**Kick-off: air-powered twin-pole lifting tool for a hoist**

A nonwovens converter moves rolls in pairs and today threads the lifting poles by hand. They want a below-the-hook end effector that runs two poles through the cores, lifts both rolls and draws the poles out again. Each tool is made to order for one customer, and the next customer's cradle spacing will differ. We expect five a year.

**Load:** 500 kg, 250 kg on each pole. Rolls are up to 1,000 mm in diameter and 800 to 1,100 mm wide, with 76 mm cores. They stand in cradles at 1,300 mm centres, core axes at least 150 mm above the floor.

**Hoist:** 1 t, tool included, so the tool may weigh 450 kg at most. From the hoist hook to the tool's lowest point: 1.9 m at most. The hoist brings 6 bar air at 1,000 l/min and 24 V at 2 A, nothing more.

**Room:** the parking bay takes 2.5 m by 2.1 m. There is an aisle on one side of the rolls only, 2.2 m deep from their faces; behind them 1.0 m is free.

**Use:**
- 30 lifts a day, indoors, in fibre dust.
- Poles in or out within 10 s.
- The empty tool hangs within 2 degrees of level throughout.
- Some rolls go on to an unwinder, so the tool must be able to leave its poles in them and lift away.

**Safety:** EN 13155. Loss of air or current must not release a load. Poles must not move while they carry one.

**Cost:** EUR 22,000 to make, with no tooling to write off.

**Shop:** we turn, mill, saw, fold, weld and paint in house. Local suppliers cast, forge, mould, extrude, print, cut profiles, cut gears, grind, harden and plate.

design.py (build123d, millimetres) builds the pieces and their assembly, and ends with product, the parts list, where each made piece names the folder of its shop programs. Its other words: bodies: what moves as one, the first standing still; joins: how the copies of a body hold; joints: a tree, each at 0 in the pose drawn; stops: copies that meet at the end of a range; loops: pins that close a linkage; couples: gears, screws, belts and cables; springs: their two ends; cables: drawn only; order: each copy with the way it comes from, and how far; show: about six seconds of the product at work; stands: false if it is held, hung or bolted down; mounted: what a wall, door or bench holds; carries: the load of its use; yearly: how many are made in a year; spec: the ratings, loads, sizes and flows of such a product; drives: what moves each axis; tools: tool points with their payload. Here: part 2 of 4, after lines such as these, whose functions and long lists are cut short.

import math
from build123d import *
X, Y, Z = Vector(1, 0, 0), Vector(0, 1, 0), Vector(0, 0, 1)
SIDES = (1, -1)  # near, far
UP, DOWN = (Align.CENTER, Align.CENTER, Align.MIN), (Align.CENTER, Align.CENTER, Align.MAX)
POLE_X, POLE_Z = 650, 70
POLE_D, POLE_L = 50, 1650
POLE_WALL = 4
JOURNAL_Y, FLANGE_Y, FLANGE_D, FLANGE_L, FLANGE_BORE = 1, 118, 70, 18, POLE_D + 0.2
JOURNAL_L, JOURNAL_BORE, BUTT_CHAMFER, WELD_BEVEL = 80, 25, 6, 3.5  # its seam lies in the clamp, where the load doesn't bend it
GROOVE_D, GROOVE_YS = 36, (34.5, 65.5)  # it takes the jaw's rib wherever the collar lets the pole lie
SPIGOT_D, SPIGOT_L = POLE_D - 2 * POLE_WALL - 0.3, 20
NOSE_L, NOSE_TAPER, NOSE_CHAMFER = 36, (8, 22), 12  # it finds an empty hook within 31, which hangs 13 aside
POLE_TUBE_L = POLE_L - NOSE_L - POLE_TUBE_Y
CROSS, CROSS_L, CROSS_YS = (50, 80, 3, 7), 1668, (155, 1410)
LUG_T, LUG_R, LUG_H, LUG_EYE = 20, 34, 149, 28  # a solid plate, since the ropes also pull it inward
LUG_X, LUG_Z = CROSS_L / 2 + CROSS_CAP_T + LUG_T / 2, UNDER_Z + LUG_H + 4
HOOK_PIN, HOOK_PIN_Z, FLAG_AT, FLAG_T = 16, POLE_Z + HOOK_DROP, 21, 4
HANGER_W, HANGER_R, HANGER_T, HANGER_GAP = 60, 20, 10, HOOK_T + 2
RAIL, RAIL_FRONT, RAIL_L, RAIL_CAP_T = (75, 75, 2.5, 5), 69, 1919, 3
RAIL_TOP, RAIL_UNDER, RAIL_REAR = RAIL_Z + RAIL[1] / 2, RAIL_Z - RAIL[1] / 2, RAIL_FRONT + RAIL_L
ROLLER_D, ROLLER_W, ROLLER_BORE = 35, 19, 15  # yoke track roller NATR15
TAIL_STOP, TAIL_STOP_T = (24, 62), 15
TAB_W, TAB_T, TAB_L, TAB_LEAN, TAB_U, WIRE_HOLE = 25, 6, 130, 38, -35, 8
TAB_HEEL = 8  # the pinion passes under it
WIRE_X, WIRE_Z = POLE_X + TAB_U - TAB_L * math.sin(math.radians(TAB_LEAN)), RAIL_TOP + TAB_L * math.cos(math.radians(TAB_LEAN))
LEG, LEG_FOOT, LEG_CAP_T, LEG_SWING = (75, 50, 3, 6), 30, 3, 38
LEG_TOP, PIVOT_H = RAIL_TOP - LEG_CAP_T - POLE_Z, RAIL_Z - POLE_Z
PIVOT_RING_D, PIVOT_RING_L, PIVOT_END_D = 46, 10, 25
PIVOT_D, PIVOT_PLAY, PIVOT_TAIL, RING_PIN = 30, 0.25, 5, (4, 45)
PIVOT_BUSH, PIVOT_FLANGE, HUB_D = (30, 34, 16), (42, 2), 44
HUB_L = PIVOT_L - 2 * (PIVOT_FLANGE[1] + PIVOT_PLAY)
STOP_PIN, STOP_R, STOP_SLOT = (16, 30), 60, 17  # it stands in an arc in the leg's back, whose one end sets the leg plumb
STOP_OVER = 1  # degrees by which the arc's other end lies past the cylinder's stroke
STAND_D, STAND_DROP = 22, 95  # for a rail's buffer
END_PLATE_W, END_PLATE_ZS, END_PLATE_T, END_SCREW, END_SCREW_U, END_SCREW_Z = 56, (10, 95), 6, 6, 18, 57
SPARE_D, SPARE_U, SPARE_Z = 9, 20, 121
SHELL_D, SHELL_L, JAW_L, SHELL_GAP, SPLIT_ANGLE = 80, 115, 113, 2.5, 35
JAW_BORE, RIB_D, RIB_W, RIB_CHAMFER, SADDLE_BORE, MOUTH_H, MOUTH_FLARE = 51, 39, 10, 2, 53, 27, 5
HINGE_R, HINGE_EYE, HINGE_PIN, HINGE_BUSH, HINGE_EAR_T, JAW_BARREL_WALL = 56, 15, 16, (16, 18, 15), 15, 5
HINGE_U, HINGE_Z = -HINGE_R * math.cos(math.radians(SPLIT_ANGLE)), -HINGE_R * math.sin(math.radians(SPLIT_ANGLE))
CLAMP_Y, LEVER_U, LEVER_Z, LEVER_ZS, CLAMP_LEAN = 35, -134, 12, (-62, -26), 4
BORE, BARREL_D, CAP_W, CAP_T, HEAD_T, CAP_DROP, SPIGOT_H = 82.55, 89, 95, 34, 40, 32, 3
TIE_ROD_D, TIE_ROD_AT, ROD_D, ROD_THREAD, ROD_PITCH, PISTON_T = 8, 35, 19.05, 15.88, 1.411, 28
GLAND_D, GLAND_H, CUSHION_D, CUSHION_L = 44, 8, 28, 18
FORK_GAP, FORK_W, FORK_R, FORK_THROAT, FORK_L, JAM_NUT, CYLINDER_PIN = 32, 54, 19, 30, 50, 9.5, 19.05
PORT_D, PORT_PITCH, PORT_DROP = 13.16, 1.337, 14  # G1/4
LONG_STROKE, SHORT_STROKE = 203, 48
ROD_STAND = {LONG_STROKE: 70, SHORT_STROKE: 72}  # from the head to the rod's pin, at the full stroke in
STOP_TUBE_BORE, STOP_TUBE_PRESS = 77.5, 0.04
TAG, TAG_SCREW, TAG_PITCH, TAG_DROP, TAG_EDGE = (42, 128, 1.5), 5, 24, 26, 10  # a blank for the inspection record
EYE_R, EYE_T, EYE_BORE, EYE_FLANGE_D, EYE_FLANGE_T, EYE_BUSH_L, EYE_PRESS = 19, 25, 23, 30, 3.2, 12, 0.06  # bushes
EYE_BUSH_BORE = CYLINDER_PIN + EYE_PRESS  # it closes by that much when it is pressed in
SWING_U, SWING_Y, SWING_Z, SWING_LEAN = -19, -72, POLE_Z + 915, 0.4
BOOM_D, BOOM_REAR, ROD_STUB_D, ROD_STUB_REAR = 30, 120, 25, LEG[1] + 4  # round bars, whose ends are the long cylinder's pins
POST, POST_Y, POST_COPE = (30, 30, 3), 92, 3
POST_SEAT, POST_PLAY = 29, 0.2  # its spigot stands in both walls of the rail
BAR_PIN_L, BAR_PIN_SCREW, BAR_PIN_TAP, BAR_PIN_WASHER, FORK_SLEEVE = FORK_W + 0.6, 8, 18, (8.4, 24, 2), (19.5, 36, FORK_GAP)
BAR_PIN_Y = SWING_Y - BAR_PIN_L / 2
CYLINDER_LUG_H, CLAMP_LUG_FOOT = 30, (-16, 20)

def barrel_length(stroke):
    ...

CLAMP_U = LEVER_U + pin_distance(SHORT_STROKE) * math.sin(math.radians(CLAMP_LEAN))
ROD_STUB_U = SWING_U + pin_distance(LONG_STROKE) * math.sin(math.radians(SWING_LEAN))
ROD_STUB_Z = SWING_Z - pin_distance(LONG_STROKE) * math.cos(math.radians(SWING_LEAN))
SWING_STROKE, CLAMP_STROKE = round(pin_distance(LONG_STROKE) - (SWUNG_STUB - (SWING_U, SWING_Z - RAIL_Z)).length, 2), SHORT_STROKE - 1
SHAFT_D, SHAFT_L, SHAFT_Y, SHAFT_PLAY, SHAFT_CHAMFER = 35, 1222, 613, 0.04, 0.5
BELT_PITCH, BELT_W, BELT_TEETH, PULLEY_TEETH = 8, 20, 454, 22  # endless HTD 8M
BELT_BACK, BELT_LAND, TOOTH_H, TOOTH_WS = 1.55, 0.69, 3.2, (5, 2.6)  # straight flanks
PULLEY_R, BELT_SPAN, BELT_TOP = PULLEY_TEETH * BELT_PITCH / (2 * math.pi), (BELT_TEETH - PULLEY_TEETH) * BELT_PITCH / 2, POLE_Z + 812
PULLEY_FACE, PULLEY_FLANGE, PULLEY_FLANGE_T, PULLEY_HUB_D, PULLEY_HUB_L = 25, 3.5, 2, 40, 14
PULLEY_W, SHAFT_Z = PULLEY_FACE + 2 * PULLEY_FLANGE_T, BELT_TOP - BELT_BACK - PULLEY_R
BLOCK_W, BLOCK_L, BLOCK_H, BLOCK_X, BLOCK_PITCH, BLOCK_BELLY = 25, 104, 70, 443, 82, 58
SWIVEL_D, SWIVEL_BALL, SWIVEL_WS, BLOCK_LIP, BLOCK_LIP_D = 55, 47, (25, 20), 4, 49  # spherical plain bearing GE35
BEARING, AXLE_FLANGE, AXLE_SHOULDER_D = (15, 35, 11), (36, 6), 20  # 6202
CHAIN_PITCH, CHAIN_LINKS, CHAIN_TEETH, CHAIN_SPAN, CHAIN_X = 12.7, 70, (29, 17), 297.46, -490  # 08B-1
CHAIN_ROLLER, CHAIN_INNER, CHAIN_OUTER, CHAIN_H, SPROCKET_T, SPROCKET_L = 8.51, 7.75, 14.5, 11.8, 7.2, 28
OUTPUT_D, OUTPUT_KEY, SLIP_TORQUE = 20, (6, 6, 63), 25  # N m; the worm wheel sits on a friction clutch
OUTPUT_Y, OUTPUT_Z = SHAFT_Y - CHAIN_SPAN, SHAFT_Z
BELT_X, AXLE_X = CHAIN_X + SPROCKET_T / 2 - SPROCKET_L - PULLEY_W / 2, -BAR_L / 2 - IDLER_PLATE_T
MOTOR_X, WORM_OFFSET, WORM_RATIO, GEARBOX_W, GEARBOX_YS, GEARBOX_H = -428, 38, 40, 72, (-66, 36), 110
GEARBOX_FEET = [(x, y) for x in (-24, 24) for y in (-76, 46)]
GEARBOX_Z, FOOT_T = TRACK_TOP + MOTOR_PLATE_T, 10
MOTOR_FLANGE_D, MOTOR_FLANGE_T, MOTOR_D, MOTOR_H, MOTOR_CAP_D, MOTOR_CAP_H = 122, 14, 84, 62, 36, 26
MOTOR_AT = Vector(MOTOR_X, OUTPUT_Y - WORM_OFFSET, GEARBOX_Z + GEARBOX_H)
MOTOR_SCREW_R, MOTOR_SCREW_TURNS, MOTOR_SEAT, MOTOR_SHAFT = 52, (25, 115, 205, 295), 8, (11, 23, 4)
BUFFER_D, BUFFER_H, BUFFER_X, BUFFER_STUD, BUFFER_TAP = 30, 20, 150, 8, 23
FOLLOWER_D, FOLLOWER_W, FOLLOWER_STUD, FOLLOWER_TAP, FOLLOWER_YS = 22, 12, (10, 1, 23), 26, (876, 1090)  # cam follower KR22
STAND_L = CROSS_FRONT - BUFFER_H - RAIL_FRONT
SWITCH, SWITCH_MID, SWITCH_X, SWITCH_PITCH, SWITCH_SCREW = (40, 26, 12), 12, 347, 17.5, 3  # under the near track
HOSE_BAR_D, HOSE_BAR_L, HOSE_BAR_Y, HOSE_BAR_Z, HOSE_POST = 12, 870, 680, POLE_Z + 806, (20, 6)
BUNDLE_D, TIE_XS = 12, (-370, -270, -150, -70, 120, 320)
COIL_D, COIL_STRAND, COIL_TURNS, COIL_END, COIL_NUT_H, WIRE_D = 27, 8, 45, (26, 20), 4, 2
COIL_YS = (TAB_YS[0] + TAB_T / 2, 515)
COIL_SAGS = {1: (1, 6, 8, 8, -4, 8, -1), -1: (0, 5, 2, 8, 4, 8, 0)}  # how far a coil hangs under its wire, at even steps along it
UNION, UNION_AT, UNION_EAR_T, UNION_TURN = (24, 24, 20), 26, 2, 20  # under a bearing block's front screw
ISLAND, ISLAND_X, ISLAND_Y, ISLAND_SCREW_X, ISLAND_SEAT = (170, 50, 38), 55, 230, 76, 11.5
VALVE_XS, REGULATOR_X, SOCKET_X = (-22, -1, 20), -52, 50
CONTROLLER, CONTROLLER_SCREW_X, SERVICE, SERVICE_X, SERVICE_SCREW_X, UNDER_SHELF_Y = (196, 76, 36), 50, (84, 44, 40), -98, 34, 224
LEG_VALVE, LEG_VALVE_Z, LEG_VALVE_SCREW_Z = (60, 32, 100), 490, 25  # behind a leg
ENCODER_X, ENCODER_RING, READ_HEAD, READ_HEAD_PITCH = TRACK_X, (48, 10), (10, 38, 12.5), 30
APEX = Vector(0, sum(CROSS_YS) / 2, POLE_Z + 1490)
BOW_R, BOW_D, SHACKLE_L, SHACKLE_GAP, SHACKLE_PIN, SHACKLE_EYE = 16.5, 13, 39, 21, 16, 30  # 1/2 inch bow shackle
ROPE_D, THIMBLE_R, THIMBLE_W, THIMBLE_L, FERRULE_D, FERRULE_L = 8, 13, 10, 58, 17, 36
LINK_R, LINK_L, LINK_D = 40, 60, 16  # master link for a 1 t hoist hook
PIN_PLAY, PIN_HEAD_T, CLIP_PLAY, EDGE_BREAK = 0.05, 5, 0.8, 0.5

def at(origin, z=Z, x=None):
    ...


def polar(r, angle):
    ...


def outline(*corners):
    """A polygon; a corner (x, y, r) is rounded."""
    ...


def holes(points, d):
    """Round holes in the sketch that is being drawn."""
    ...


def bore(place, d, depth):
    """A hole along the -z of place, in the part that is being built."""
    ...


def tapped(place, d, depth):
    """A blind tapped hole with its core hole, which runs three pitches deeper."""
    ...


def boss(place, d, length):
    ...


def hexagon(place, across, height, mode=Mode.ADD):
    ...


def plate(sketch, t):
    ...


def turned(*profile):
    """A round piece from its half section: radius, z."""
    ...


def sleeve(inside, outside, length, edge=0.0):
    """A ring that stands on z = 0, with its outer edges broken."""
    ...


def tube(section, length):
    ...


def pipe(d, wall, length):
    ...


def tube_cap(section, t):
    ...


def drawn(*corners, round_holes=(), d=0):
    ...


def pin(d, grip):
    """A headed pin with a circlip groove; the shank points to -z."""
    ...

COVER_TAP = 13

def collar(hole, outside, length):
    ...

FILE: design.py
def make_pivot_ring():
    """Pinned on the shaft's end, it keeps the leg on."""
    with BuildPart() as ring:
        add(sleeve(PIVOT_END_D, PIVOT_RING_D, PIVOT_RING_L, 1))
        bore(at((PIVOT_RING_D / 2, 0, PIVOT_RING_L / 2), X), RING_PIN[0], PIVOT_RING_D)
    return ring.part


def make_stop_pin():
    return pipe(STOP_PIN[0], 0, STOP_PIN[1])


def make_buffer_stand():
    with BuildPart() as stand:
        Cylinder(STAND_D / 2, STAND_L, align=DOWN)
        tapped(Location(), BUFFER_STUD, BUFFER_TAP)
    return stand.part


def make_tail_stop():
    with BuildSketch() as sketch:
        RectangleRounded(*TAIL_STOP, 3)
    return plate(sketch.sketch, TAIL_STOP_T)


POST_ZS = (RAIL_TOP - SWING_Z, POST_COPE - BOOM_D / 2)


def make_post():
    """The origin is on the axis of the boom, which lies in its top."""
    with BuildPart() as post:
        with BuildSketch(Plane.XY.offset(POST_ZS[0])):
            RectangleRounded(*POST)
        extrude(amount=POST_ZS[1] - POST_ZS[0])
        boss(at((0, 0, POST_ZS[0]), -Z), POST_SEAT - POST_PLAY, RAIL[1])
        bore(at((0, POST[1] / 2, 0), Y), BOOM_D, POST[1])
    return post.part


def pin_bar(d, rear):
    """A round bar whose end, at z = 0, is turned down to a clevis pin."""
    r, big, end = (CYLINDER_PIN - PIN_PLAY) / 2, d / 2, BAR_PIN_Y - rear
    with BuildPart() as bar:
        add(turned((0, 0), (r - 1, 0), (r, -1), (r, -BAR_PIN_L), (big, -BAR_PIN_L), (big, end + 2), (big - 2, end), (0, end)))
        tapped(Location(), BAR_PIN_SCREW, BAR_PIN_TAP)
    return bar.part


def make_boom():
    return pin_bar(BOOM_D, BOOM_REAR)


def make_wire_tab():
    """It leans inboard from a rail's edge; the origin is at the wire."""
    up, across = Vector(polar(1, 90 + TAB_LEAN)), Vector(polar(TAB_W / 2, TAB_LEAN))
    foot, heel = RAIL_TOP - WIRE_Z, POLE_X - RAIL[0] / 2 + 2 - WIRE_X
    edge = lambda k, z: tuple(k * across + up * (z - k * across.Y) / up.Y)[:2]
    tip = lambda k: (*tuple(k * across + up * TAB_W / 2)[:2], 4)
    return plate(drawn(tip(-1), edge(-1, foot + TAB_HEEL), (heel, foot + TAB_HEEL, 2), (heel, foot), edge(1, foot), tip(1), round_holes=[(0, 0)], d=WIRE_HOLE), TAB_T)


# ---------------------------------------------------------------- legs and clamps

STOP_ARC = LEG_SWING + STOP_OVER - math.degrees((STOP_SLOT - STOP_PIN[0]) / STOP_R)


def leg(s):
    """The origin is on the pole's axis, in the middle of the tube; -y is the front."""
    front, wall = -LEG[1] / 2, LEG[2]
    with BuildPart() as part:
        with Locations((0, 0, (LEG_FOOT + LEG_TOP) / 2)):
            add(tube(LEG, LEG_TOP - LEG_FOOT))
        for x, z, d in ((0, 0, SHELL_D), (0, PIVOT_H, HUB_D), (s * ROD_STUB_U, ROD_STUB_Z - POLE_Z, ROD_STUB_D)):
            bore(at((x, front, z), -Y), d, LEG[1])
        with BuildSketch(Plane((0, -front, PIVOT_H), X, -Y)):
            with BuildLine(mode=Mode.PRIVATE):
                arc = CenterArc((0, 0), STOP_R, 270 - (STOP_ARC - s * STOP_OVER) / 2, STOP_ARC)
            SlotArc(arc, STOP_SLOT)
        extrude(amount=wall + 1, mode=Mode.SUBTRACT)
        for k in SIDES:
            bore(at((k * END_SCREW_U, front, END_SCREW_Z), -Y), END_SCREW, wall + 1)  # M6
            bore(at((k * SPARE_U, front, SPARE_Z), -Y), SPARE_D, wall + 1)
            bore(at((0, -front, LEG_VALVE_Z + k * LEG_VALVE_SCREW_Z), Y), 4, wall + 1)  # M4
    return part.part


def make_near_leg():
    return leg(1)


def make_far_leg():
    return leg(-1)


def make_leg_cap():
    return tube_cap(LEG, LEG_CAP_T)


def make_leg_hub():
    """Welded through both walls of the leg, it takes two bushes."""
    return sleeve(PIVOT_BUSH[1], HUB_D, HUB_L, 0.5)


def make_rod_stub():
    """It is welded in both walls of the leg."""
    return pin_bar(ROD_STUB_D, ROD_STUB_REAR)


def make_clamp_lug():
    length = -CLAMP_U - LEG[0] / 2
    with BuildSketch() as sketch:
        add(outline((0, -CYLINDER_LUG_H / 2), (length, CLAMP_LUG_FOOT[0]), (length, CLAMP_LUG_FOOT[1]), (0, CYLINDER_LUG_H / 2)))
        Circle(EYE_R)
        holes([(0, 0)], EYE_BORE)
    return plate(sketch.sketch, EYE_T)


def make_fork_sleeve():
    """Between a clevis's ears, it keeps the grease on the pin."""
    return sleeve(*FORK_SLEEVE, 0.5)


def make_eye_bush():
    r, seat, flange = EYE_BUSH_BORE / 2, (EYE_BORE + EYE_PRESS) / 2, EYE_FLANGE_D / 2
    return turned((r, -EYE_BUSH_L), (seat - 0.5, -EYE_BUSH_L), (seat, 0.5 - EYE_BUSH_L), (seat, 0), (flange, 0), (flange, EYE_FLANGE_T), (r + 0.5, EYE_FLANGE_T), (r, EYE_FLANGE_T - 0.5))


def make_cylinder_pin():
    return pin(CYLINDER_PIN, FORK_W)


def half_shell(length, *inside):
    """Inside is the half section of its bore, from +z to -z."""
    big, end = SHELL_D / 2, length / 2
    with BuildPart() as shell:
        add(turned((big - 1, -end), (big, 1 - end), (big, end - 1), (big - 1, end), *inside))
        split(bisect_by=Plane((0, SHELL_GAP, 0), z_dir=Y))
    return shell.part


MOUTH_TURN = SPLIT_ANGLE - MOUTH_FLARE


def make_saddle():
    """Its outboard lip is cut back over the pole's crown."""
    r, end = SADDLE_BORE / 2, SHELL_L / 2
    with BuildPart() as saddle:
        add(half_shell(SHELL_L, (r + 1, end), (r, end - 1), (r, 1 - end), (r + 1, -end)))
        with Locations(Rot(0, 0, -MOUTH_TURN)):
            Box(SHELL_D, MOUTH_H, SHELL_L, align=(Align.MIN, Align.MIN, Align.CENTER), mode=Mode.SUBTRACT)
    return saddle.part


def make_jaw():
    r, end, rib, w = JAW_BORE / 2, JAW_L / 2, RIB_D / 2, RIB_W / 2
    half = [(r + 1, end), (r, end - 1), (r, w), (rib + RIB_CHAMFER, w), (rib, w - RIB_CHAMFER)]
    return half_shell(JAW_L, *half, *[(x, -z) for x, z in half[::-1]])


def hinge_ear(hole):
    """Drawn about the pole's axis, with the clamp's split along x."""
    with BuildSketch() as sketch:
        add(outline((HINGE_EYE - HINGE_R, 0), polar(SHELL_D / 2 - 2, 160), polar(SHELL_D / 2 - 2, 130), polar(SHELL_D / 2 + 5, 130), tuple(Vector(-HINGE_R, 0) + polar(HINGE_EYE, 120))[:2], (-HINGE_R, 0)))
        with Locations((-HINGE_R, 0)):
            Circle(HINGE_EYE)
        holes([(0, 0)], SHELL_D)
        holes([(-HINGE_R, 0)], hole)
    return plate(sketch.sketch, HINGE_EAR_T)


def make_saddle_ear():
    return hinge_ear(HINGE_PIN)


def make_jaw_ear():
    return hinge_ear(HINGE_BUSH[1])


SADDLE_EAR_YS = (CLAMP_Y - EYE_T / 2 - 0.5 - HINGE_EAR_T / 2, SHELL_L - 1 - HINGE_EAR_T / 2)
JAW_EAR_Y = SADDLE_EAR_YS[1] - HINGE_EAR_T - 0.5
JAW_BARREL_L = JAW_EAR_Y - HINGE_EAR_T / 2 - CLAMP_Y - EYE_T / 2
JAW_PIN_Y, JAW_PIN_GRIP = SADDLE_EAR_YS[0] - HINGE_EAR_T / 2, SADDLE_EAR_YS[1] - SADDLE_EAR_YS[0] + HINGE_EAR_T


def make_jaw_barrel():
    return pipe(2 * HINGE_EYE, JAW_BARREL_WALL, JAW_BARREL_L)


def make_jaw_lever():
    """Drawn about the pole's axis, with the jaw shut."""
    (low, high), hinge = LEVER_ZS, (HINGE_U, HINGE_Z)
    with BuildSketch() as sketch:
        add(outline((LEVER_U - EYE_R, LEVER_Z), (LEVER_U - EYE_R, low, 25), (16, low, 38), polar(SHELL_D / 2 + 6, 325), polar(SHELL_D / 2 - 4, 325),
                    polar(SHELL_D / 2 - 2, 200 + SPLIT_ANGLE), polar(HINGE_R - HINGE_EYE, 180 + SPLIT_ANGLE), hinge, (HINGE_U, high), (LEVER_U + EYE_R, high, 12), (LEVER_U + EYE_R, LEVER_Z)))
        with Locations((LEVER_U, LEVER_Z)):
            Circle(EYE_R)
        with Locations(hinge):
            Circle(HINGE_EYE)
        holes([(0, 0)], SHELL_D)
        holes([hinge], HINGE_BUSH[1])
        holes([(LEVER_U, LEVER_Z)], EYE_BORE)
    return plate(sketch.sketch, EYE_T)


def make_jaw_pin():
    return pin(HINGE_PIN, JAW_PIN_GRIP)


def make_end_plate():
    """The pole's end stops against its tongue."""
    w, (low, high) = END_PLATE_W / 2, END_PLATE_ZS
    with BuildSketch() as sketch:
        add(outline((-w, high, 3), (-w, low + 22, 8), (-w / 2, low, 8), (w / 2, low, 8), (w, low + 22, 8), (w, high, 3)))
        holes([(s * END_SCREW_U, END_SCREW_Z) for s in SIDES], END_SCREW + 1)
    return plate(sketch.sketch, END_PLATE_T)


def make_tag():
    """The origin is between its screws."""
    with BuildSketch() as sketch:
        with Locations((0, TAG_EDGE - TAG[1] / 2)):
            RectangleRounded(*TAG[:2], 3)
        holes([(k * TAG_PITCH / 2, 0) for k in SIDES], 1.1 * TAG_SCREW)
    return plate(sketch.sketch, TAG[2])


# ---------------------------------------------------------------- poles

def make_pole_tube():
    return pipe(POLE_D, POLE_WALL, POLE_TUBE_L)


JOURNAL_FLOOR = 16  # it is drilled out from the spigot, up to here


def make_pole_journal():
    """Bevelled for a full butt weld, which its spigot backs."""
    r, neck, back, spigot, hole = POLE_D / 2, GROOVE_D / 2, JOURNAL_L, SPIGOT_D / 2, JOURNAL_BORE / 2
    (a, b), end = [y - JOURNAL_Y for y in GROOVE_YS], JOURNAL_L + SPIGOT_L
    return turned((0, 0), (r - BUTT_CHAMFER, 0), (r, BUTT_CHAMFER), (r, a), (neck, a), (neck, b), (r, b), (r, back - WELD_BEVEL), (r - WELD_BEVEL, back),
                  (spigot, back), (spigot, end - 1), (spigot - 1, end), (hole, end), (hole, JOURNAL_FLOOR), (0, JOURNAL_FLOOR - 0.3 * JOURNAL_BORE))


def make_pole_collar():
    return collar(FLANGE_BORE, FLANGE_D, FLANGE_L)


def make_pole_nose():
    r, (rise, run), knee = POLE_D / 2, NOSE_TAPER, NOSE_L - NOSE_CHAMFER
    return turned((0, -SPIGOT_L), (SPIGOT_D / 2 - 1, -SPIGOT_L), (SPIGOT_D / 2, 1 - SPIGOT_L), (SPIGOT_D / 2, 0), (r, 0), (r, knee - run), (r - rise, knee),
                  (r - rise - NOSE_CHAMFER, NOSE_L), (0, NOSE_L))


# ---------------------------------------------------------------- bought: cylinders (pins along x, ports on +x, rod toward -z)

TIE_RODS = [(a * TIE_ROD_AT, b * TIE_ROD_AT) for a in SIDES for b in SIDES]
CAP_PORT_Z = -CAP_DROP - CAP_T + PORT_DROP + 3
SEAL_ZS, SEAL_W, BAND_Z, BAND_W, MAGNET_Z, SEAT_D = (2, 22), 4, 8, 7, 17, 74
TIE_NUT_H, TIE_THREAD, PISTON_BORE = 8, 16, 14
GASKET, CUSHION_SEAL, CUSHION_SEAL_Z = (BORE, BORE + 4, 1.5), (CUSHION_D, CUSHION_D + 8, 4), -3
NEEDLE_D, NEEDLE_PITCH, NEEDLE_L, NEEDLE_Y, BYPASS_D, BYPASS_X = 8, 1, 13, 14, 3, 27
CAP_INSIDE = at((0, 0, -CAP_DROP - CAP_T), -Z, X)  # as at the head, +z points into the barrel
NEEDLE_AT = at((CAP_W / 2, NEEDLE_Y, -PORT_DROP), X)


def fork(top, width, turn=0):
    with BuildSketch(Plane.YZ.rotated((0, 0, turn)), mode=Mode.PRIVATE) as side:
        add(outline((-FORK_R, 0), (FORK_R, 0), (width / 2, top), (-width / 2, top)))
        Circle(FORK_R)
        holes([(0, 0)], CYLINDER_PIN)
    extrude(side.sketch, amount=FORK_W / 2, both=True)
    Box(FORK_GAP, 2 * width, 2 * FORK_THROAT, rotation=(0, 0, turn), mode=Mode.SUBTRACT)


def end_block(top, t):
    with BuildSketch(Plane.XY.offset(top), mode=Mode.PRIVATE) as square:
        RectangleRounded(CAP_W, CAP_W, 4)
    extrude(square.sketch, amount=-t)


def port(z):
    bore(at((CAP_W / 2, 0, z), X), PORT_D, 10)
    bore(at((CAP_W / 2, 0, z), X), 6, CAP_W / 2)


def cushion(inside):
    """Grooves for the barrel's gasket and the cushion seal, and the bypass that the needle throttles."""
    with Locations(inside * Pos(0, 0, -GASKET[2])):
        add(sleeve(*GASKET), mode=Mode.SUBTRACT)
    bore(inside * Pos(0, 0, CUSHION_SEAL_Z + CUSHION_SEAL[2]), *CUSHION_SEAL[1:])
    bore(inside * NEEDLE_AT, NEEDLE_D, NEEDLE_L + 2)
    bore(inside * NEEDLE_AT, BYPASS_D, CAP_W / 2)
    bore(inside * Pos(BYPASS_X, NEEDLE_Y, SPIGOT_H), BYPASS_D - 0.5, SPIGOT_H + PORT_DROP)


def make_cylinder_cap(turn=0):
    """Its clevis may be turned against its port."""
    face = -CAP_DROP - CAP_T
    with BuildPart() as cap:
        fork(-CAP_DROP, 54, turn)
        end_block(-CAP_DROP, CAP_T)
        boss(at((0, 0, face), -Z), BORE, SPIGOT_H)
        bore(at((0, 0, face - SPIGOT_H), -Z), CUSHION_D + 2, CUSHION_L + 6)
        for x, y in TIE_RODS:
            bore(at((x, y, face), -Z), TIE_ROD_D, 20)
        port(CAP_PORT_Z)
        cushion(CAP_INSIDE)
    return cap.part


SIDE_TAPS = [at((-CAP_W / 2, k * TAG_PITCH / 2, -TAG_DROP), -X) for k in SIDES]


def make_cylinder_head(taps=()):
    with BuildPart() as head:
        end_block(0, HEAD_T)
        boss(Pos(0, 0, 0), BORE, SPIGOT_H)
        boss(at((0, 0, -HEAD_T), -Z), GLAND_D, GLAND_H)
        bore(Pos(0, 0, SPIGOT_H), CUSHION_D + 2, CUSHION_L + SPIGOT_H)
        bore(Pos(0, 0, 0), CUSHION_D, HEAD_T + GLAND_H - 1.5)  # rod bush and seal
        bore(Pos(0, 0, 0), ROD_D + 1, HEAD_T + GLAND_H)
        for x, y in TIE_RODS:
            bore(Pos(x, y, 0), TIE_ROD_D, HEAD_T)
            bore(at((x, y, -HEAD_T), -Z), 16, TIE_NUT_H)
        port(-PORT_DROP)
        cushion(Location())
        for place in taps:
            bore(place, TAG_SCREW, COVER_TAP)
    return head.part


def make_barrel(stroke):
    return sleeve(BORE, BARREL_D, barrel_length(stroke))


def make_stop_tube():
    """In a long barrel, against the cap. The piston lands on it when the leg is swung, so that boom and stub bear only the leg's weight."""
    return sleeve(STOP_TUBE_BORE, BORE + STOP_TUBE_PRESS, LONG_STROKE - SWING_STROKE, 0.3)


def tie_rod_length(stroke):
    return HEAD_T - TIE_NUT_H + barrel_length(stroke) + TIE_THREAD


def make_tie_rod(stroke):
    """With its nut, which bears at z = 0."""
    with BuildPart() as rod:
        boss(Pos(0, 0, 0), TIE_ROD_D, tie_rod_length(stroke))
        hexagon(Pos(0, 0, -TIE_NUT_H), 12, TIE_NUT_H)
    return rod.part


def piston_height(stroke):
    """From the rod's pin to the piston's underside."""
    return ROD_STAND[stroke] + HEAD_T + SPIGOT_H + stroke


def make_piston_rod(stroke):
    """With both cushion sleeves; the origin is at the fork's pin."""
    r, c, z, shoulder = ROD_D / 2, CUSHION_D / 2, piston_height(stroke), FORK_L + JAM_NUT
    return turned((0, FORK_THROAT), (ROD_THREAD / 2, FORK_THROAT), (ROD_THREAD / 2, shoulder), (r, shoulder), (r, z - CUSHION_L), (c - 1, z - CUSHION_L), (c, z - CUSHION_L + 4), (c, z),
                  (PISTON_BORE / 2, z), (PISTON_BORE / 2, z + PISTON_T), (c, z + PISTON_T), (c, z + PISTON_T + CUSHION_L - 4), (c - 1, z + PISTON_T + CUSHION_L), (0, z + PISTON_T + CUSHION_L))


def make_piston():
    with BuildPart() as piston:
        add(sleeve(PISTON_BORE, BORE - 1, PISTON_T))
        for z, w in [(SEAL_ZS[0], SEAL_W), (SEAL_ZS[1], SEAL_W), (BAND_Z, BAND_W), (MAGNET_Z, 3)]:
            with Locations((0, 0, z)):
                add(sleeve(SEAT_D, BORE, w), mode=Mode.SUBTRACT)
    return piston.part


def make_piston_seal():
    return sleeve(SEAT_D, BORE, SEAL_W, 1)


def make_wear_band():
    return sleeve(SEAT_D, BORE - 0.1, BAND_W)


def make_piston_magnet():
    return sleeve(SEAT_D, BORE - 1.5, 3)


def make_rod_bush():
    return sleeve(ROD_D + 0.08, CUSHION_D, 22)


def make_rod_seal():
    return sleeve(ROD_D, CUSHION_D, 6)


def make_gasket():
    return sleeve(*GASKET)


def make_cushion_seal():
    return sleeve(*CUSHION_SEAL, 0.5)


def make_cushion_needle():
    r, tip = NEEDLE_D / 2, BYPASS_X - CAP_W / 2
    with BuildPart() as needle:
        add(turned((0, 0), (r, 0), (r, -NEEDLE_L), (1.2, -NEEDLE_L), (1.2, tip + 4), (0.4, tip), (0, tip)))
        hexagon(Pos(0, 0, -3), 3, 3, Mode.SUBTRACT)
    return needle.part


def make_rod_fork():
    with BuildPart() as part:
        fork(FORK_THROAT + 10, 32)
        boss(Pos(0, 0, FORK_THROAT), 30, FORK_L - FORK_THROAT)
        bore(Pos(0, 0, FORK_L), ROD_THREAD, FORK_L - FORK_THROAT)
    return part.part


def make_jam_nut():
    with BuildPart() as nut:
        hexagon(Pos(0, 0, 0), 23.8, JAM_NUT)
        bore(Pos(0, 0, JAM_NUT), ROD_THREAD, JAM_NUT)
    return nut.part


ELBOW_H, ELBOW_REACH, PILOT_H = 15.5, 23.5, 34
HOSE_D, FEED_D, TUBE_D, PILOT_D, LEAD_D = 10, 8, 6, 4, 4


def push_in(place, d, length=10):
    """A push-in fitting or a lead's socket that stands on place."""
    boss(place, d + 5, length)
    bore(place * Pos(0, 0, length), d + 0.2, length)


def elbow(tube_d, pilot=False, check=False):
    """G1/4 with a flow control; the tube goes in from +x, and a pilot tube from above. A check valve's release button points to -x."""
    with BuildPart() as part:
        boss(Pos(0, 0, -7), PORT_D, 7)
        hexagon(Pos(0, 0, 0), 16, 5.5)
        boss(Pos(0, 0, 5.5), 15, 18)
        if pilot:
            push_in(Pos(0, 0, 23.5), PILOT_D, PILOT_H - 23.5)
        boss(at((0, 0, ELBOW_H), -X), 9, 12)
        if check:
            boss(at((0, 0, ELBOW_H), -X), 14, 22)
            boss(at((0, 0, ELBOW_H), -X), 6, 26)
        boss(at((0, 0, ELBOW_H), X), tube_d + 4.5, ELBOW_REACH)
        bore(at((0, 0, -7), -Z), 5.6, 7 + ELBOW_H + 2)
        bore(at((ELBOW_REACH, 0, ELBOW_H), X), tube_d + 0.2, ELBOW_REACH - 8)
        bore(at((ELBOW_REACH, 0, ELBOW_H), X), 4, ELBOW_REACH)
    return part.part


def make_air_elbow():
    return elbow(TUBE_D, pilot=True)


def make_check_elbow():
    return elbow(TUBE_D, pilot=True, check=True)


def make_motor_elbow():
    return elbow(HOSE_D)


REED, CLIP_REACH = (12, 13, 26), 3


def make_reed_switch():
    """It clips on a tie rod, which lies along z; +x points away from the barrel."""
    with BuildPart() as block:
        with Locations((REED[0] / 2 - CLIP_REACH, 0, 0)):
            Box(*REED)
        Cylinder(TIE_ROD_D / 2, REED[2], mode=Mode.SUBTRACT)
        Box(TIE_ROD_D, TIE_ROD_D, REED[2], align=(Align.MAX, Align.CENTER, Align.CENTER), mode=Mode.SUBTRACT)
    return block.part


LEG_PORT_U, LEG_PORT_YS = 18, (9, 23)


def make_leg_valve():
    """It lies on y = 0. Air ports stand in one row and sockets in another: the feed and the leg's above, the jaw's below."""
    w, deep, h = LEG_VALVE
    with BuildPart() as valve:
        Box(w, deep, h, align=(Align.CENTER, Align.MIN, Align.CENTER))
        fillet(valve.edges().filter_by(Axis.Y), 4)
        for k in SIDES:
            for u in (-LEG_PORT_U, LEG_PORT_U) + ((0,) if k > 0 else ()):
                push_in(at((u, LEG_PORT_YS[0], k * h / 2), k * Z), TUBE_D if u else FEED_D)
                push_in(at((u, LEG_PORT_YS[1], k * h / 2), k * Z), LEAD_D)
            bore(at((0, deep, k * LEG_VALVE_SCREW_Z), Y), 4.5, deep)
            boss(at((k * LEG_PORT_U, deep, 0), Y), 12, 8)  # exhaust silencers
    return valve.part


# ---------------------------------------------------------------- bought: drive parts

def tooth_gap(depth, play):
    """The room for a belt's tooth, along -x from the land at x = 0 inward."""
    root, tip = [w / 2 + play for w in TOOTH_WS]
    return outline((0.5, -root), (0.5, root), (0, root), (-depth, tip), (-depth, -tip), (0, -root))


def toothed_wheel():
    r, n = PULLEY_R - BELT_LAND, PULLEY_TEETH
    with BuildSketch(mode=Mode.PRIVATE) as rim:
        Circle(r - 0.05)
        with PolarLocations(r, n, start_angle=180 / n):
            add(tooth_gap(TOOTH_H + 0.3, 0.25), mode=Mode.SUBTRACT)
    extrude(rim.sketch, amount=PULLEY_FACE / 2, both=True)
    for s in SIDES:
        boss(at((0, 0, s * PULLEY_FACE / 2), s * Z), 2 * (PULLEY_R + PULLEY_FLANGE), PULLEY_FLANGE_T)


def hub_bore(d, key_w, key_top, turn=0):
    Cylinder(d / 2, 200, mode=Mode.SUBTRACT)
    with Locations(Rot(0, 0, turn) * Pos(key_top / 2, 0, 0)):
        Box(key_top, key_w, 200, mode=Mode.SUBTRACT)


OUTPUT_KEY_TOP = OUTPUT_D / 2 + 2.8
PULLEY_SCREW = at((0, PULLEY_HUB_D / 2, (PULLEY_W + PULLEY_HUB_L) / 2), Y)

def make_pulley():
    with BuildPart() as pulley:
        toothed_wheel()
        boss(Pos(0, 0, PULLEY_W / 2), PULLEY_HUB_D, PULLEY_HUB_L)
        hub_bore(OUTPUT_D + SHAFT_PLAY, OUTPUT_KEY[0], OUTPUT_KEY_TOP)
        bore(PULLEY_SCREW, 8, PULLEY_HUB_D / 2)
    return pulley.part


def make_idler():
    with BuildPart() as idler:
        toothed_wheel()
        Cylinder(BEARING[1] / 2 - 3, PULLEY_W, mode=Mode.SUBTRACT)
        for s in SIDES:
            bore(at((0, 0, s * PULLEY_W / 2), s * Z), BEARING[1] - 0.02, BEARING[2])  # N7
    return idler.part


def belt_point(s, out):
    """The point s along the pitch line from the top of the front pulley, and out beyond that line."""
    span, r, half = BELT_SPAN, PULLEY_R + out, BELT_TEETH * BELT_PITCH / 2
    way, s = (1, s) if s < half else (-1, s - half)
    turn = max(s - span, 0) / PULLEY_R
    return span / 2 + way * (min(s, span) - span / 2 + r * math.sin(turn)), way * r * math.cos(turn)


def make_belt():
    root, tip = [w / 2 for w in TOOTH_WS]
    tooth = [(-root, 0), (-tip, TOOTH_H), (tip, TOOTH_H), (root, 0)]
    inside = [belt_point((n + 0.5) * BELT_PITCH + along, -BELT_LAND - deep) for n in range(BELT_TEETH) for along, deep in tooth]
    with BuildPart() as belt:
        with BuildSketch():
            with Locations((BELT_SPAN / 2, 0)):
                SlotCenterToCenter(BELT_SPAN, 2 * (PULLEY_R + BELT_BACK))
            Polygon(*inside[::-1], align=None, mode=Mode.SUBTRACT)
        extrude(amount=BELT_W / 2, both=True)
    return belt.part


CHAIN_RS = [CHAIN_PITCH / 2 / math.sin(math.pi / n) for n in CHAIN_TEETH]
CHAIN_SLOPE = math.asin((CHAIN_RS[0] - CHAIN_RS[1]) / CHAIN_SPAN)
CHAIN_RUN = CHAIN_SPAN * math.cos(CHAIN_SLOPE) / CHAIN_PITCH
# Where a tooth gap of each sprocket points, seen from the line from the motor to the shaft
CHAIN_PHASES = (90 - math.degrees(CHAIN_SLOPE), 90 - math.degrees(CHAIN_SLOPE) - (math.ceil(CHAIN_RUN) - CHAIN_RUN) * 360 / CHAIN_TEETH[1])


def chain_pin(k):
    (r1, r2), (n1, n2), a = CHAIN_RS, CHAIN_TEETH, CHAIN_SLOPE
    wrap = n2 * (0.5 - a / math.pi)
    if k < CHAIN_RUN:
        return Vector(r1 * math.sin(a), r1 * math.cos(a)) + Vector(math.cos(a), -math.sin(a)) * k * CHAIN_PITCH
    if k < CHAIN_RUN + wrap:
        return Vector(CHAIN_SPAN, 0) + Vector(0, r2).rotate(Axis.Z, -math.degrees(a) - (k - CHAIN_RUN) * 360 / n2)
    if k < 2 * CHAIN_RUN + wrap:
        return Vector(CHAIN_SPAN + r2 * math.sin(a), -r2 * math.cos(a)) - Vector(math.cos(a), math.sin(a)) * (k - CHAIN_RUN - wrap) * CHAIN_PITCH
    return Vector(0, -r1).rotate(Axis.Z, math.degrees(a) - (k - 2 * CHAIN_RUN - wrap) * 360 / n1)


def make_chain():
    """Rollers between two bands of link plates."""
    pins = [chain_pin(k) for k in range(CHAIN_LINKS)]
    with BuildSketch() as links:
        for p, q in zip(pins, pins[1:] + pins[:1]):
            with Locations(Location((p + q) / 2, math.degrees(math.atan2(q.Y - p.Y, q.X - p.X)))):
                Rectangle((q - p).length, 0.75 * CHAIN_H)
        with Locations(*pins):
            Circle(CHAIN_H / 2)
    with BuildPart() as chain:
        for s in SIDES:
            extrude(Pos(0, 0, s * CHAIN_INNER / 2) * links.sketch, amount=(CHAIN_OUTER - CHAIN_INNER) / 2, dir=s * Z)
        with Locations(*pins):
            Cylinder(CHAIN_ROLLER / 2, CHAIN_OUTER + 2.5)
    return chain.part


def make_sprocket(n, hub, d, key_w, key_top, key_turn):
    """A tooth gap points along +x, the hub along +z."""
    r, seat = CHAIN_PITCH / 2 / math.sin(math.pi / n), CHAIN_ROLLER / 2 + 0.1
    with BuildSketch() as gap:
        Circle(seat)
        add(outline(polar(seat, -115), (5, -6.8), (5, 6.8), polar(seat, 115)))
    with BuildPart() as sprocket:
        with BuildSketch():
            Circle(r + 2.6)
            with PolarLocations(r, n):
                add(gap.sketch, mode=Mode.SUBTRACT)
        extrude(amount=SPROCKET_T / 2, both=True)
        boss(Pos(0, 0, SPROCKET_T / 2), hub, SPROCKET_L - SPROCKET_T)
        hub_bore(d + SHAFT_PLAY, key_w, key_top, key_turn)
        bore(Rot(0, 0, key_turn + 90) * at((hub / 2, 0, SPROCKET_L / 2 + 2), X), 8, hub / 2)
    return sprocket.part


def make_key(w, h, length):
    with BuildPart() as key:
        with BuildSketch():
            SlotOverall(length, w)
        extrude(amount=h)
    return key.part


WHEEL_D, WORM_D = 51, 25
OUTPUT_END = MOTOR_X - BELT_X + PULLEY_W / 2 + PULLEY_HUB_L
OUTPUT_KEY_AT = OUTPUT_END - OUTPUT_KEY[2] / 2 - 4
GEARBOX_TOP = Pos(MOTOR_AT - (MOTOR_X, OUTPUT_Y, OUTPUT_Z))
MOTOR_SCREWS = [Pos(*polar(MOTOR_SCREW_R, turn)) for turn in MOTOR_SCREW_TURNS]


def motor_shaft(mode):
    """The rotor's keyed stub, below z = 0."""
    d, length, key = MOTOR_SHAFT
    Cylinder(d / 2, length, align=DOWN, mode=mode)
    with Locations((d / 2 - key / 8, 0, 0)):
        Box(key, key, length, align=DOWN, mode=mode)


def make_gearbox():
    """The origin is on the output's axis; the worm stands before it, and the motor on top."""
    (front, rear), foot = GEARBOX_YS, GEARBOX_Z - OUTPUT_Z
    with BuildPart() as case:
        with BuildSketch(Plane.XY.offset(foot)):
            with Locations((0, (front + rear) / 2)):
                RectangleRounded(GEARBOX_W, rear - front, 14)
        extrude(amount=GEARBOX_H)
        with Locations((0, (front + rear) / 2, foot)):
            Box(GEARBOX_W - 6, rear - front + 36, FOOT_T, align=UP)
        for s in SIDES:
            boss(at((s * GEARBOX_W / 2, 0, 0), s * X), 56, 4)
        boss(GEARBOX_TOP * Pos(0, 0, -FOOT_T), MOTOR_FLANGE_D - 6, FOOT_T)
        with Locations(Rot(0, 90, 0)):
            Cylinder(WHEEL_D / 2 + 1.5, 24, mode=Mode.SUBTRACT)
        bore(at((-GEARBOX_W / 2 - 4, 0, 0), -X), OUTPUT_D + 0.06, GEARBOX_W)
        bore(GEARBOX_TOP, WORM_D + 0.06, GEARBOX_H - FOOT_T)
        for x, y in GEARBOX_FEET:
            bore(Pos(x, y, foot + FOOT_T), 6, FOOT_T)
        for place in MOTOR_SCREWS:
            bore(GEARBOX_TOP * place, 6, FOOT_T)
    return case.part


def make_worm_wheel():
    """With the output shaft, which points along +z; its keyway faces +x."""
    with BuildPart() as wheel:
        Cylinder(WHEEL_D / 2 - 0.3, 22)
        boss(Pos(0, 0, 5 - GEARBOX_W / 2), OUTPUT_D, OUTPUT_END + GEARBOX_W / 2 - 5)
        with Locations(at((OUTPUT_D / 2 - 3.5, 0, OUTPUT_KEY_AT), X, Z)):
            add(make_key(*OUTPUT_KEY), mode=Mode.SUBTRACT)
    return wheel.part


def make_worm():
    """It hangs from the motor's face at z = 0."""
    with BuildPart() as worm:
        Cylinder(WORM_D / 2, GEARBOX_H - FOOT_T, align=DOWN)
        motor_shaft(Mode.SUBTRACT)
    return worm.part


MOTOR_PORT_Z, MOTOR_PORT_TURNS, ROTOR_D = 34, (-55, -10), 50


def make_air_motor():
    flange, body, cap, top = MOTOR_FLANGE_D / 2, MOTOR_D / 2, MOTOR_CAP_D / 2, MOTOR_H + MOTOR_CAP_H
    with BuildPart() as motor:
        add(turned((0, 0), (flange, 0), (flange, MOTOR_FLANGE_T - 5), (body, MOTOR_FLANGE_T + 4), (body, MOTOR_H - 12), (body - 6, MOTOR_H - 12), (body - 6, MOTOR_H, 4),
                   (cap + 4, MOTOR_H + 4), (cap, MOTOR_H + 10), (cap, top, 5), (0, top)))
        for turn in MOTOR_PORT_TURNS:
            boss(Rot(0, 0, turn) * at((body - 4, 0, MOTOR_PORT_Z), X), 22, 8)
            bore(Rot(0, 0, turn) * at((body + 4, 0, MOTOR_PORT_Z), X), PORT_D, 10)
            bore(Rot(0, 0, turn) * at((body + 4, 0, MOTOR_PORT_Z), X), 6, 22)
        with PolarLocations(body - 13, 6):
            with Locations((0, 0, MOTOR_H)):
                Cylinder(4, 6, align=UP)  # the end plate's screws
        for place in MOTOR_SCREWS:
            bore(place * at((0, 0, 0), -Z), 6.6, MOTOR_SEAT)
            bore(place * at((0, 0, MOTOR_SEAT), -Z), 11, MOTOR_FLANGE_T)
        bore(at((0, 0, MOTOR_FLANGE_T), -Z), ROTOR_D + 4, 36)
        bore(at((0, 0, 0), -Z), 15.06, top - 8)
    return motor.part


def make_vane_rotor():
    with BuildPart() as rotor:
        boss(Pos(0, 0, 0), 15, MOTOR_H + MOTOR_CAP_H - 10)
        motor_shaft(Mode.ADD)
        boss(Pos(0, 0, MOTOR_FLANGE_T + 0.2), ROTOR_D - 4, 35.6)
        with PolarLocations(ROTOR_D / 2 - 3, 4):
            with Locations((0, 0, MOTOR_FLANGE_T + 0.2)):
                Box(9, 3, 35.6, align=UP)
    return rotor.part


def make_roller():
    r, side, big = ROLLER_BORE / 2, 13, ROLLER_D / 2
    return turned((r, 0), (side, 0), (side, 0.5), (big, 0.5, 0.6), (big, ROLLER_W - 0.5, 0.6), (side, ROLLER_W - 0.5), (side, ROLLER_W), (r, ROLLER_W))


def make_cam_follower():
    """Stud and roller are drawn as one."""
    (d, _, length), big, top = FOLLOWER_STUD, FOLLOWER_D / 2, FOLLOWER_W + 0.6
    with BuildPart() as follower:
        add(turned((0, -length), (d / 2, -length), (d / 2, 0), (8.5, 0), (8.5, 0.6), (big, 0.6, 0.5), (big, top, 0.5), (8.5, top), (8.5, top + 0.6), (0, top + 0.6)))
        hexagon(Pos(0, 0, top - 4), 5, 5, Mode.SUBTRACT)
    return follower.part


def make_swivel_ball():
    with BuildPart() as ball:
        Sphere(SWIVEL_BALL / 2)
        Box(SWIVEL_D, SWIVEL_D, SWIVEL_WS[0], mode=Mode.INTERSECT)
        Cylinder((SHAFT_D - 0.02) / 2, SWIVEL_D, mode=Mode.SUBTRACT)
    return ball.part


def make_swivel_ring():
    with BuildPart() as ring:
        with Locations((0, 0, -SWIVEL_WS[1] / 2)):
            add(sleeve(SHAFT_D, SWIVEL_D + 0.02, SWIVEL_WS[1], 0.6))
        Sphere(SWIVEL_BALL / 2 + 0.04, mode=Mode.SUBTRACT)
    return ring.part


def make_dry_bush(inside, outside, length):
    """Its bore is as when fitted, its outside as when free."""
    return sleeve(inside + 0.04, outside + 0.05, length, 0.3)


def make_pivot_bush():
    """Its flange lies on z = 0."""
    (inside, outside, length), (flange, t) = PIVOT_BUSH, PIVOT_FLANGE
    r, seat = (inside + 0.06) / 2, (outside + 0.05) / 2
    return turned((r, t - length), (seat - 0.4, t - length), (seat, t - length + 1), (seat, 0), (flange / 2, 0), (flange / 2, t), (r + 1, t), (r, t - 1))


def make_bearing_inner():
    return sleeve(BEARING[0], 21.4, BEARING[2])


def make_bearing_outer():
    return sleeve(21.6, BEARING[1], BEARING[2], 0.3)


def make_buffer():
    return turned((0, -20), (BUFFER_STUD / 2, -20), (BUFFER_STUD / 2, 0), (BUFFER_D / 2, 0), (BUFFER_D / 2, BUFFER_H, 3), (0, BUFFER_H))


# ---------------------------------------------------------------- bought: air, switches and rigging

ISLAND_PORT_YS, ISLAND_PORT_Z, ISLAND_PORT_L, VALVE_H, VALVE_SEAT, VALVE_SCREW_Y, REGULATOR_H = (-12, 12), 26, 18, 56, 34, 13, 64
VALVE_SCREWS = [Pos(x, k * VALVE_SCREW_Y, ISLAND[2]) for x in VALVE_XS for k in SIDES]
MOTOR_PORTS, FEED_PORTS = [[at((s * ISLAND[0] / 2, y, ISLAND_PORT_Z), s * X) for y in ISLAND_PORT_YS] for s in (-1, 1)]
ISLAND_INLET, ISLAND_SOCKET = at((REGULATOR_X, ISLAND[1] / 2, ISLAND_PORT_Z), Y), at((SOCKET_X, ISLAND[1] / 2, ISLAND_PORT_Z), Y)


def make_manifold():
    h = ISLAND[2]
    with BuildPart() as block:
        Box(*ISLAND, align=UP)
        for places, d in (([*MOTOR_PORTS, ISLAND_INLET], HOSE_D), (FEED_PORTS, FEED_D), ([ISLAND_SOCKET], LEAD_D)):
            for place in places:
                push_in(place, d, ISLAND_PORT_L)
        for x in VALVE_XS:
            for z in (10, 28):
                boss(at((x, -ISLAND[1] / 2, z), -Y), 13, 14)  # exhaust silencers
        for s in SIDES:
            bore(Pos(s * ISLAND_SCREW_X, 0, h), 6.6, h)
            bore(Pos(s * ISLAND_SCREW_X, 0, h), 11, h - ISLAND_SEAT)
        for place in VALVE_SCREWS:
            bore(place, 4, 10)
        bore(Pos(REGULATOR_X, 0, h), PORT_D, 10)
    return block.part


def hanging_case(size, screw_x):
    """It hangs under z = 0 by two screws."""
    Box(*size, align=DOWN)
    for s in SIDES:
        bore(Pos(s * screw_x, 0, 0), 6.6, size[2])
        bore(Pos(s * screw_x, 0, -ISLAND_SEAT), 11, size[2])


SOCKET_PITCH = 17
SOCKETS = [at(((k - 5) * SOCKET_PITCH, CONTROLLER[1] / 2, -CONTROLLER[2] / 2), Y) for k in range(11)]


def make_controller():
    with BuildPart() as case:
        hanging_case(CONTROLLER, CONTROLLER_SCREW_X)
        for place in SOCKETS:
            push_in(place, LEAD_D)
        push_in(at((0, 0, -CONTROLLER[2]), -Z), 12)  # M12 socket, 12 pins, for the pendant
    return case.part


SERVICE_IN, SERVICE_OUT, SERVICE_SOCKET = [at((x, SERVICE[1] / 2, -SERVICE[2] / 2), Y) for x in (22, -22, 0)]


def make_service_unit():
    with BuildPart() as unit:
        hanging_case(SERVICE, SERVICE_SCREW_X)
        for place, d in ((SERVICE_IN, HOSE_D), (SERVICE_OUT, HOSE_D), (SERVICE_SOCKET, LEAD_D)):
            push_in(place, d, 14)
        boss(at((-12, 0, -SERVICE[2]), -Z), 30, 36)  # the filter's bowl
        boss(at((16, 0, -SERVICE[2]), -Z), 20, 16)  # the lock-out knob
    return unit.part


def make_valve():
    with BuildPart() as valve:
        Box(19, 38, VALVE_H, align=UP)
        fillet(valve.edges().filter_by(Axis.Z), 4)
        boss(Pos(0, 0, VALVE_H), 9, 5)
        for k in SIDES:
            bore(Pos(0, k * VALVE_SCREW_Y, VALVE_H), 4.5, VALVE_H)
            bore(Pos(0, k * VALVE_SCREW_Y, VALVE_H), 8, VALVE_H - VALVE_SEAT)
    return valve.part


def make_regulator():
    return turned((0, -8), (PORT_D / 2, -8), (PORT_D / 2, 0), (17, 0), (17, 34), (13, 38), (15, 40), (15, 54, 3), (7.5, 54), (7.5, REGULATOR_H), (0, REGULATOR_H))


COUPLER_L = 50


def make_coupler():
    r, end = BUNDLE_D / 2 + 1, COUPLER_L / 2
    return turned((3, -end), (r, -end), (r, end - 10), (r - 2, end - 8), (r - 2, end), (3, end))


def make_end_switch():
    """An inductive block switch; the counterweight's base passes over its end at +x."""
    with BuildPart() as switch:
        with Locations((SWITCH_MID, 0, 0)):
            Box(*SWITCH, align=UP)
        for k in SIDES:
            bore(Pos(0, k * SWITCH_PITCH / 2, SWITCH[2]), SWITCH_SCREW + 0.2, SWITCH[2])
    return switch.part


HOOK_GRIP, LOAD_PIN_HEAD = HANGER_GAP + 2 * HANGER_T, (24, 20)


def make_load_pin():
    """The shank points to -z."""
    r, (d, h) = (HOOK_PIN - PIN_PLAY) / 2, LOAD_PIN_HEAD
    with BuildPart() as part:
        add(turned((0, -HOOK_GRIP - 2), (r - 1, -HOOK_GRIP - 2), (r, -HOOK_GRIP - 1), (r, 0), (d / 2, 0), (d / 2, h - 1), (d / 2 - 1, h), (0, h)))
        with BuildSketch():
            with Locations((0, FLAG_AT / 2)):
                SlotCenterToCenter(FLAG_AT, 14, rotation=90)
            holes([(0, FLAG_AT)], 5.5)
        extrude(amount=FLAG_T)
        push_in(Pos(0, 0, h), LEAD_D)
    return part.part


def make_encoder_ring():
    return sleeve(SHAFT_D + SHAFT_PLAY, *ENCODER_RING, 0.5)


def make_read_head():
    with BuildPart() as head:
        Box(*READ_HEAD, align=UP)
        for k in SIDES:
            bore(Pos(0, k * READ_HEAD_PITCH / 2, READ_HEAD[2]), SWITCH_SCREW + 0.2, READ_HEAD[2])
    return head.part


def cable_tie(d):
    """Round a bar of diameter d at the origin and the bundle beside it, at -x."""
    apart = (d + BUNDLE_D) / 2 + 1
    with BuildPart() as tie:
        with BuildSketch():
            for grow, mode in ((1.3, Mode.ADD), (0, Mode.SUBTRACT)):
                a, b = d / 2 + grow, BUNDLE_D / 2 + 1 + grow
                Circle(a, mode=mode)
                with Locations((-apart, 0)):
                    Circle(b, mode=mode)
                add(outline((0, -a), (0, a), (-apart, b), (-apart, -b)), mode=mode)
            with Locations((-apart, BUNDLE_D / 2 + 4)):
                Rectangle(8, 5)
        extrude(amount=2.4, both=True)
    return tie.part


def make_bar_tie():
    return cable_tie(HOSE_BAR_D)


def make_rope_tie():
    return cable_tie(ROPE_D)


COIL_PORT_ZS, UNION_PORT_YS = (6, 15), (5, -6)
UNIONS = [at((s * BLOCK_X, SHAFT_Y - BLOCK_PITCH / 2, SHAFT_Z + BLOCK_H / 2), Z, Y.rotate(Axis.Z, s * UNION_TURN)) for s in SIDES]
UNION_MOUTH, UNION_DEPTH = Pos(UNION_AT - 4, 0, UNION[2]), 10


def make_coil_end():
    """A hollow stud and nut hold it, and the tag wire runs through them; tube and lead plug in from +x."""
    d, h = COIL_END
    with BuildPart() as end:
        boss(Pos(0, 0, 0), d, h)
        boss(Pos(0, 0, -TAB_T), WIRE_HOLE - 0.4, TAB_T)
        hexagon(Pos(0, 0, -TAB_T - COIL_NUT_H), 13, COIL_NUT_H)
        bore(Pos(0, 0, h), WIRE_D + 1, h + TAB_T + COIL_NUT_H)
        for z, size in zip(COIL_PORT_ZS, (FEED_D, LEAD_D)):
            bore(at((d / 2, 0, z), X), size + 0.2, 9)
    return end.part.solid()


def make_union():
    """The origin is at its screw; tube and lead plug in from +x, the coil's tail from above."""
    with BuildPart() as union:
        with BuildSketch():
            with Locations((UNION_AT / 2, 0)):
                SlotCenterToCenter(UNION_AT, 18)
            holes([(0, 0)], 8.4)
        extrude(amount=UNION_EAR_T)
        with BuildSketch():
            with Locations((UNION_AT, 0)):
                RectangleRounded(*UNION[:2], 2)
        extrude(amount=UNION[2])
        bore(UNION_MOUTH, COIL_STRAND + 0.2, UNION_DEPTH)
        for y, size in zip(UNION_PORT_YS, (FEED_D, LEAD_D)):
            bore(at((UNION_AT + UNION[0] / 2, y, UNION[2] / 2), X), size + 0.2, 9)
    return union.part


def make_coil(s):
    """It hangs in waves on its wire, and its tail plugs into the union. It holds 3.8 m of hose, and is drawn out to 1.9 m; the origin is on the wire, at the front tab."""
    sags, steps, start = COIL_SAGS[s], 3 * COIL_TURNS, COIL_END[1] + COIL_STRAND
    mouth = (UNIONS[SIDES.index(s)] * UNION_MOUTH).position - Vector(s * WIRE_X, COIL_YS[0], WIRE_Z)

    def winding(n):
        k, part = divmod(n * (len(sags) - 1) / (steps + 1), 1)
        sag = sags[int(k)] + (sags[int(k) + 1] - sags[int(k)]) * (1 - math.cos(math.pi * part)) / 2
        x, z = polar(COIL_D / 2, 90 + 120 * n)
        return Vector(s * x, start + (COIL_YS[1] - COIL_YS[0] - start) * n / steps, z - sag)

    root = Vector(6 * s, COIL_END[1], 5)
    with BuildPart() as coil:
        with BuildLine():
            Line(root - Y, root + Y / 2)
            bend = Spline(root + Y / 2, winding(0), tangents=(Y, (winding(0.01) - winding(0)).normalized()))
            for n in range(steps):
                bend = TangentArc(bend @ 1, winding(n + 1), tangent=bend % 1)
            Spline(bend @ 1, mouth + 5 * Z, tangents=(bend % 1, -Z))
            Line(mouth + 5 * Z, mouth - UNION_DEPTH * Z)
        with BuildSketch(Plane(root - Y, z_dir=Y)):
            Circle(COIL_STRAND / 2)
        sweep()
        with Locations(at((0, 0, 0), Y, s * X)):
            add(make_coil_end())
    return coil.part


def sling_leg(s, y):
    """A shackle's place (+x toward its pin, +y outboard), its rope's (+x along it), and the rope's length; the origin is in the bow."""
    top, eye = APEX + Y * math.copysign(14, y - APEX.Y), Vector(s * LUG_X, y, LUG_Z)
    up = Vector(0, top.Y - y, top.Z - LUG_Z).normalized()
    bow, normal = eye + up * ((LUG_EYE - SHACKLE_PIN) / 2 + SHACKLE_L), s * X.cross(up)
    return at(bow, normal, -up), at(bow, normal, (top - bow).normalized()), (top - bow).length


SHACKLES, ROPES, ROPE_LENGTHS = zip(*[sling_leg(s, y) for s in SIDES for y in CROSS_YS])
THIMBLE_AT = BOW_R - 0.5 + THIMBLE_R
SHACKLE_HALF = (SHACKLE_GAP + BOW_D) / 2


def make_shackle():
    r = BOW_R + BOW_D / 2
    neck = math.sqrt(r * r - SHACKLE_HALF ** 2)
    with BuildPart() as shackle:
        with BuildLine() as path:
            Line((SHACKLE_L - 8, SHACKLE_HALF), (neck, SHACKLE_HALF))
            ThreePointArc((neck, SHACKLE_HALF), (-r, 0), (neck, -SHACKLE_HALF))
            Line((neck, -SHACKLE_HALF), (SHACKLE_L - 8, -SHACKLE_HALF))
            fillet([v for v in path.vertices() if abs(v.X - neck) < 0.1], 12)
        with BuildSketch(Plane((SHACKLE_L - 8, SHACKLE_HALF, 0), z_dir=X)):
            Circle(BOW_D / 2 - 0.02)
        sweep()
        for s in SIDES:
            boss(at((SHACKLE_L, s * (SHACKLE_GAP / 2 - 0.2), 0), s * Y), SHACKLE_EYE, BOW_D + 0.4)
        bore(at((SHACKLE_L, SHACKLE_GAP + BOW_D, 0), Y), SHACKLE_PIN, 2 * (SHACKLE_GAP + BOW_D))
    return shackle.part


SHACKLE_OUT, SHACKLE_PITCH = SHACKLE_GAP / 2 + BOW_D + 0.2, 2.3


def make_shackle_pin():
    with BuildPart() as part:
        boss(Pos(0, 0, -2 * SHACKLE_OUT - 2), SHACKLE_PIN, 2 * SHACKLE_OUT + 2)
        boss(Pos(0, 0, 0), SHACKLE_PIN + 7, 5)
        with Locations(at((0, -4, 12), Y)):
            Cylinder(10, 8, align=UP)
    return part.part


def make_rope_eye():
    """Thimble and swaged ferrule, in the xy plane; the rope comes from +x."""
    with BuildPart() as eye:
        with BuildSketch():
            for r, tip, reach, mode in ((THIMBLE_R + THIMBLE_W, FERRULE_D / 2 - 2, THIMBLE_L, Mode.ADD), (THIMBLE_R, 1.5, THIMBLE_L - 24, Mode.SUBTRACT)):
                a = math.degrees(math.atan2(tip, reach) + math.acos(r / math.hypot(tip, reach)))
                Circle(r, mode=mode)
                add(outline((0, 0), polar(r, -a), (reach, -tip), (reach, tip), polar(r, a)), mode=mode)
        extrude(amount=THIMBLE_W / 2, both=True)
        chamfer([e for e in eye.edges() if abs(abs(e.center().Z) - THIMBLE_W / 2) < 0.01 and e.length > 20], 1.2)
        boss(at((THIMBLE_L, 0, 0), X), FERRULE_D, FERRULE_L)
        bore(at((THIMBLE_L + FERRULE_L, 0, 0), X), ROPE_D, FERRULE_L - 2)
    return eye.part


def make_sling():
    """Four ropes with their upper eyes and master link; the origin is at the apex. They are drawn taut, as one body."""
    eye = make_rope_eye()
    with BuildPart() as sling:
        with BuildLine(Plane.YZ):
            CenterArc((0, LINK_R), LINK_R, 180, 180)
            Line((LINK_R, LINK_R), (LINK_R, LINK_R + LINK_L))
            CenterArc((0, LINK_R + LINK_L), LINK_R, 0, 180)
            Line((-LINK_R, LINK_R + LINK_L), (-LINK_R, LINK_R))
        with BuildSketch(Plane.XY.offset(LINK_R)):
            with Locations((0, -LINK_R)):
                Circle(LINK_D / 2)
        sweep()
        for place, length in zip(ROPES, ROPE_LENGTHS):
            leg, low, high = Pos(-APEX) * place, THIMBLE_AT + THIMBLE_L + 2, length - THIMBLE_L - 8
            boss(leg * at((low, 0, 0), X), ROPE_D, high - low)
            with Locations(leg * at((length - 7, 0, 0), Y, -X)):
                add(eye)
    return sling.part


# ---------------------------------------------------------------- bought: fasteners

def cap_screw(d, length):
    head, key = {3: (5.5, 2.5), 4: (7, 3), 5: (8.5, 4), 6: (10, 5), 8: (13, 6), 10: (16, 8)}[d]
    with BuildPart() as screw:
        add(turned((0, -length), (d / 2 - 0.5, -length), (d / 2, 0.5 - length), (d / 2, 0), (head / 2, 0), (head / 2, 0.9 * d), (0.45 * head, d), (0, d)))
        hexagon(Pos(0, 0, 0.45 * d), key, d, Mode.SUBTRACT)
    return screw.part
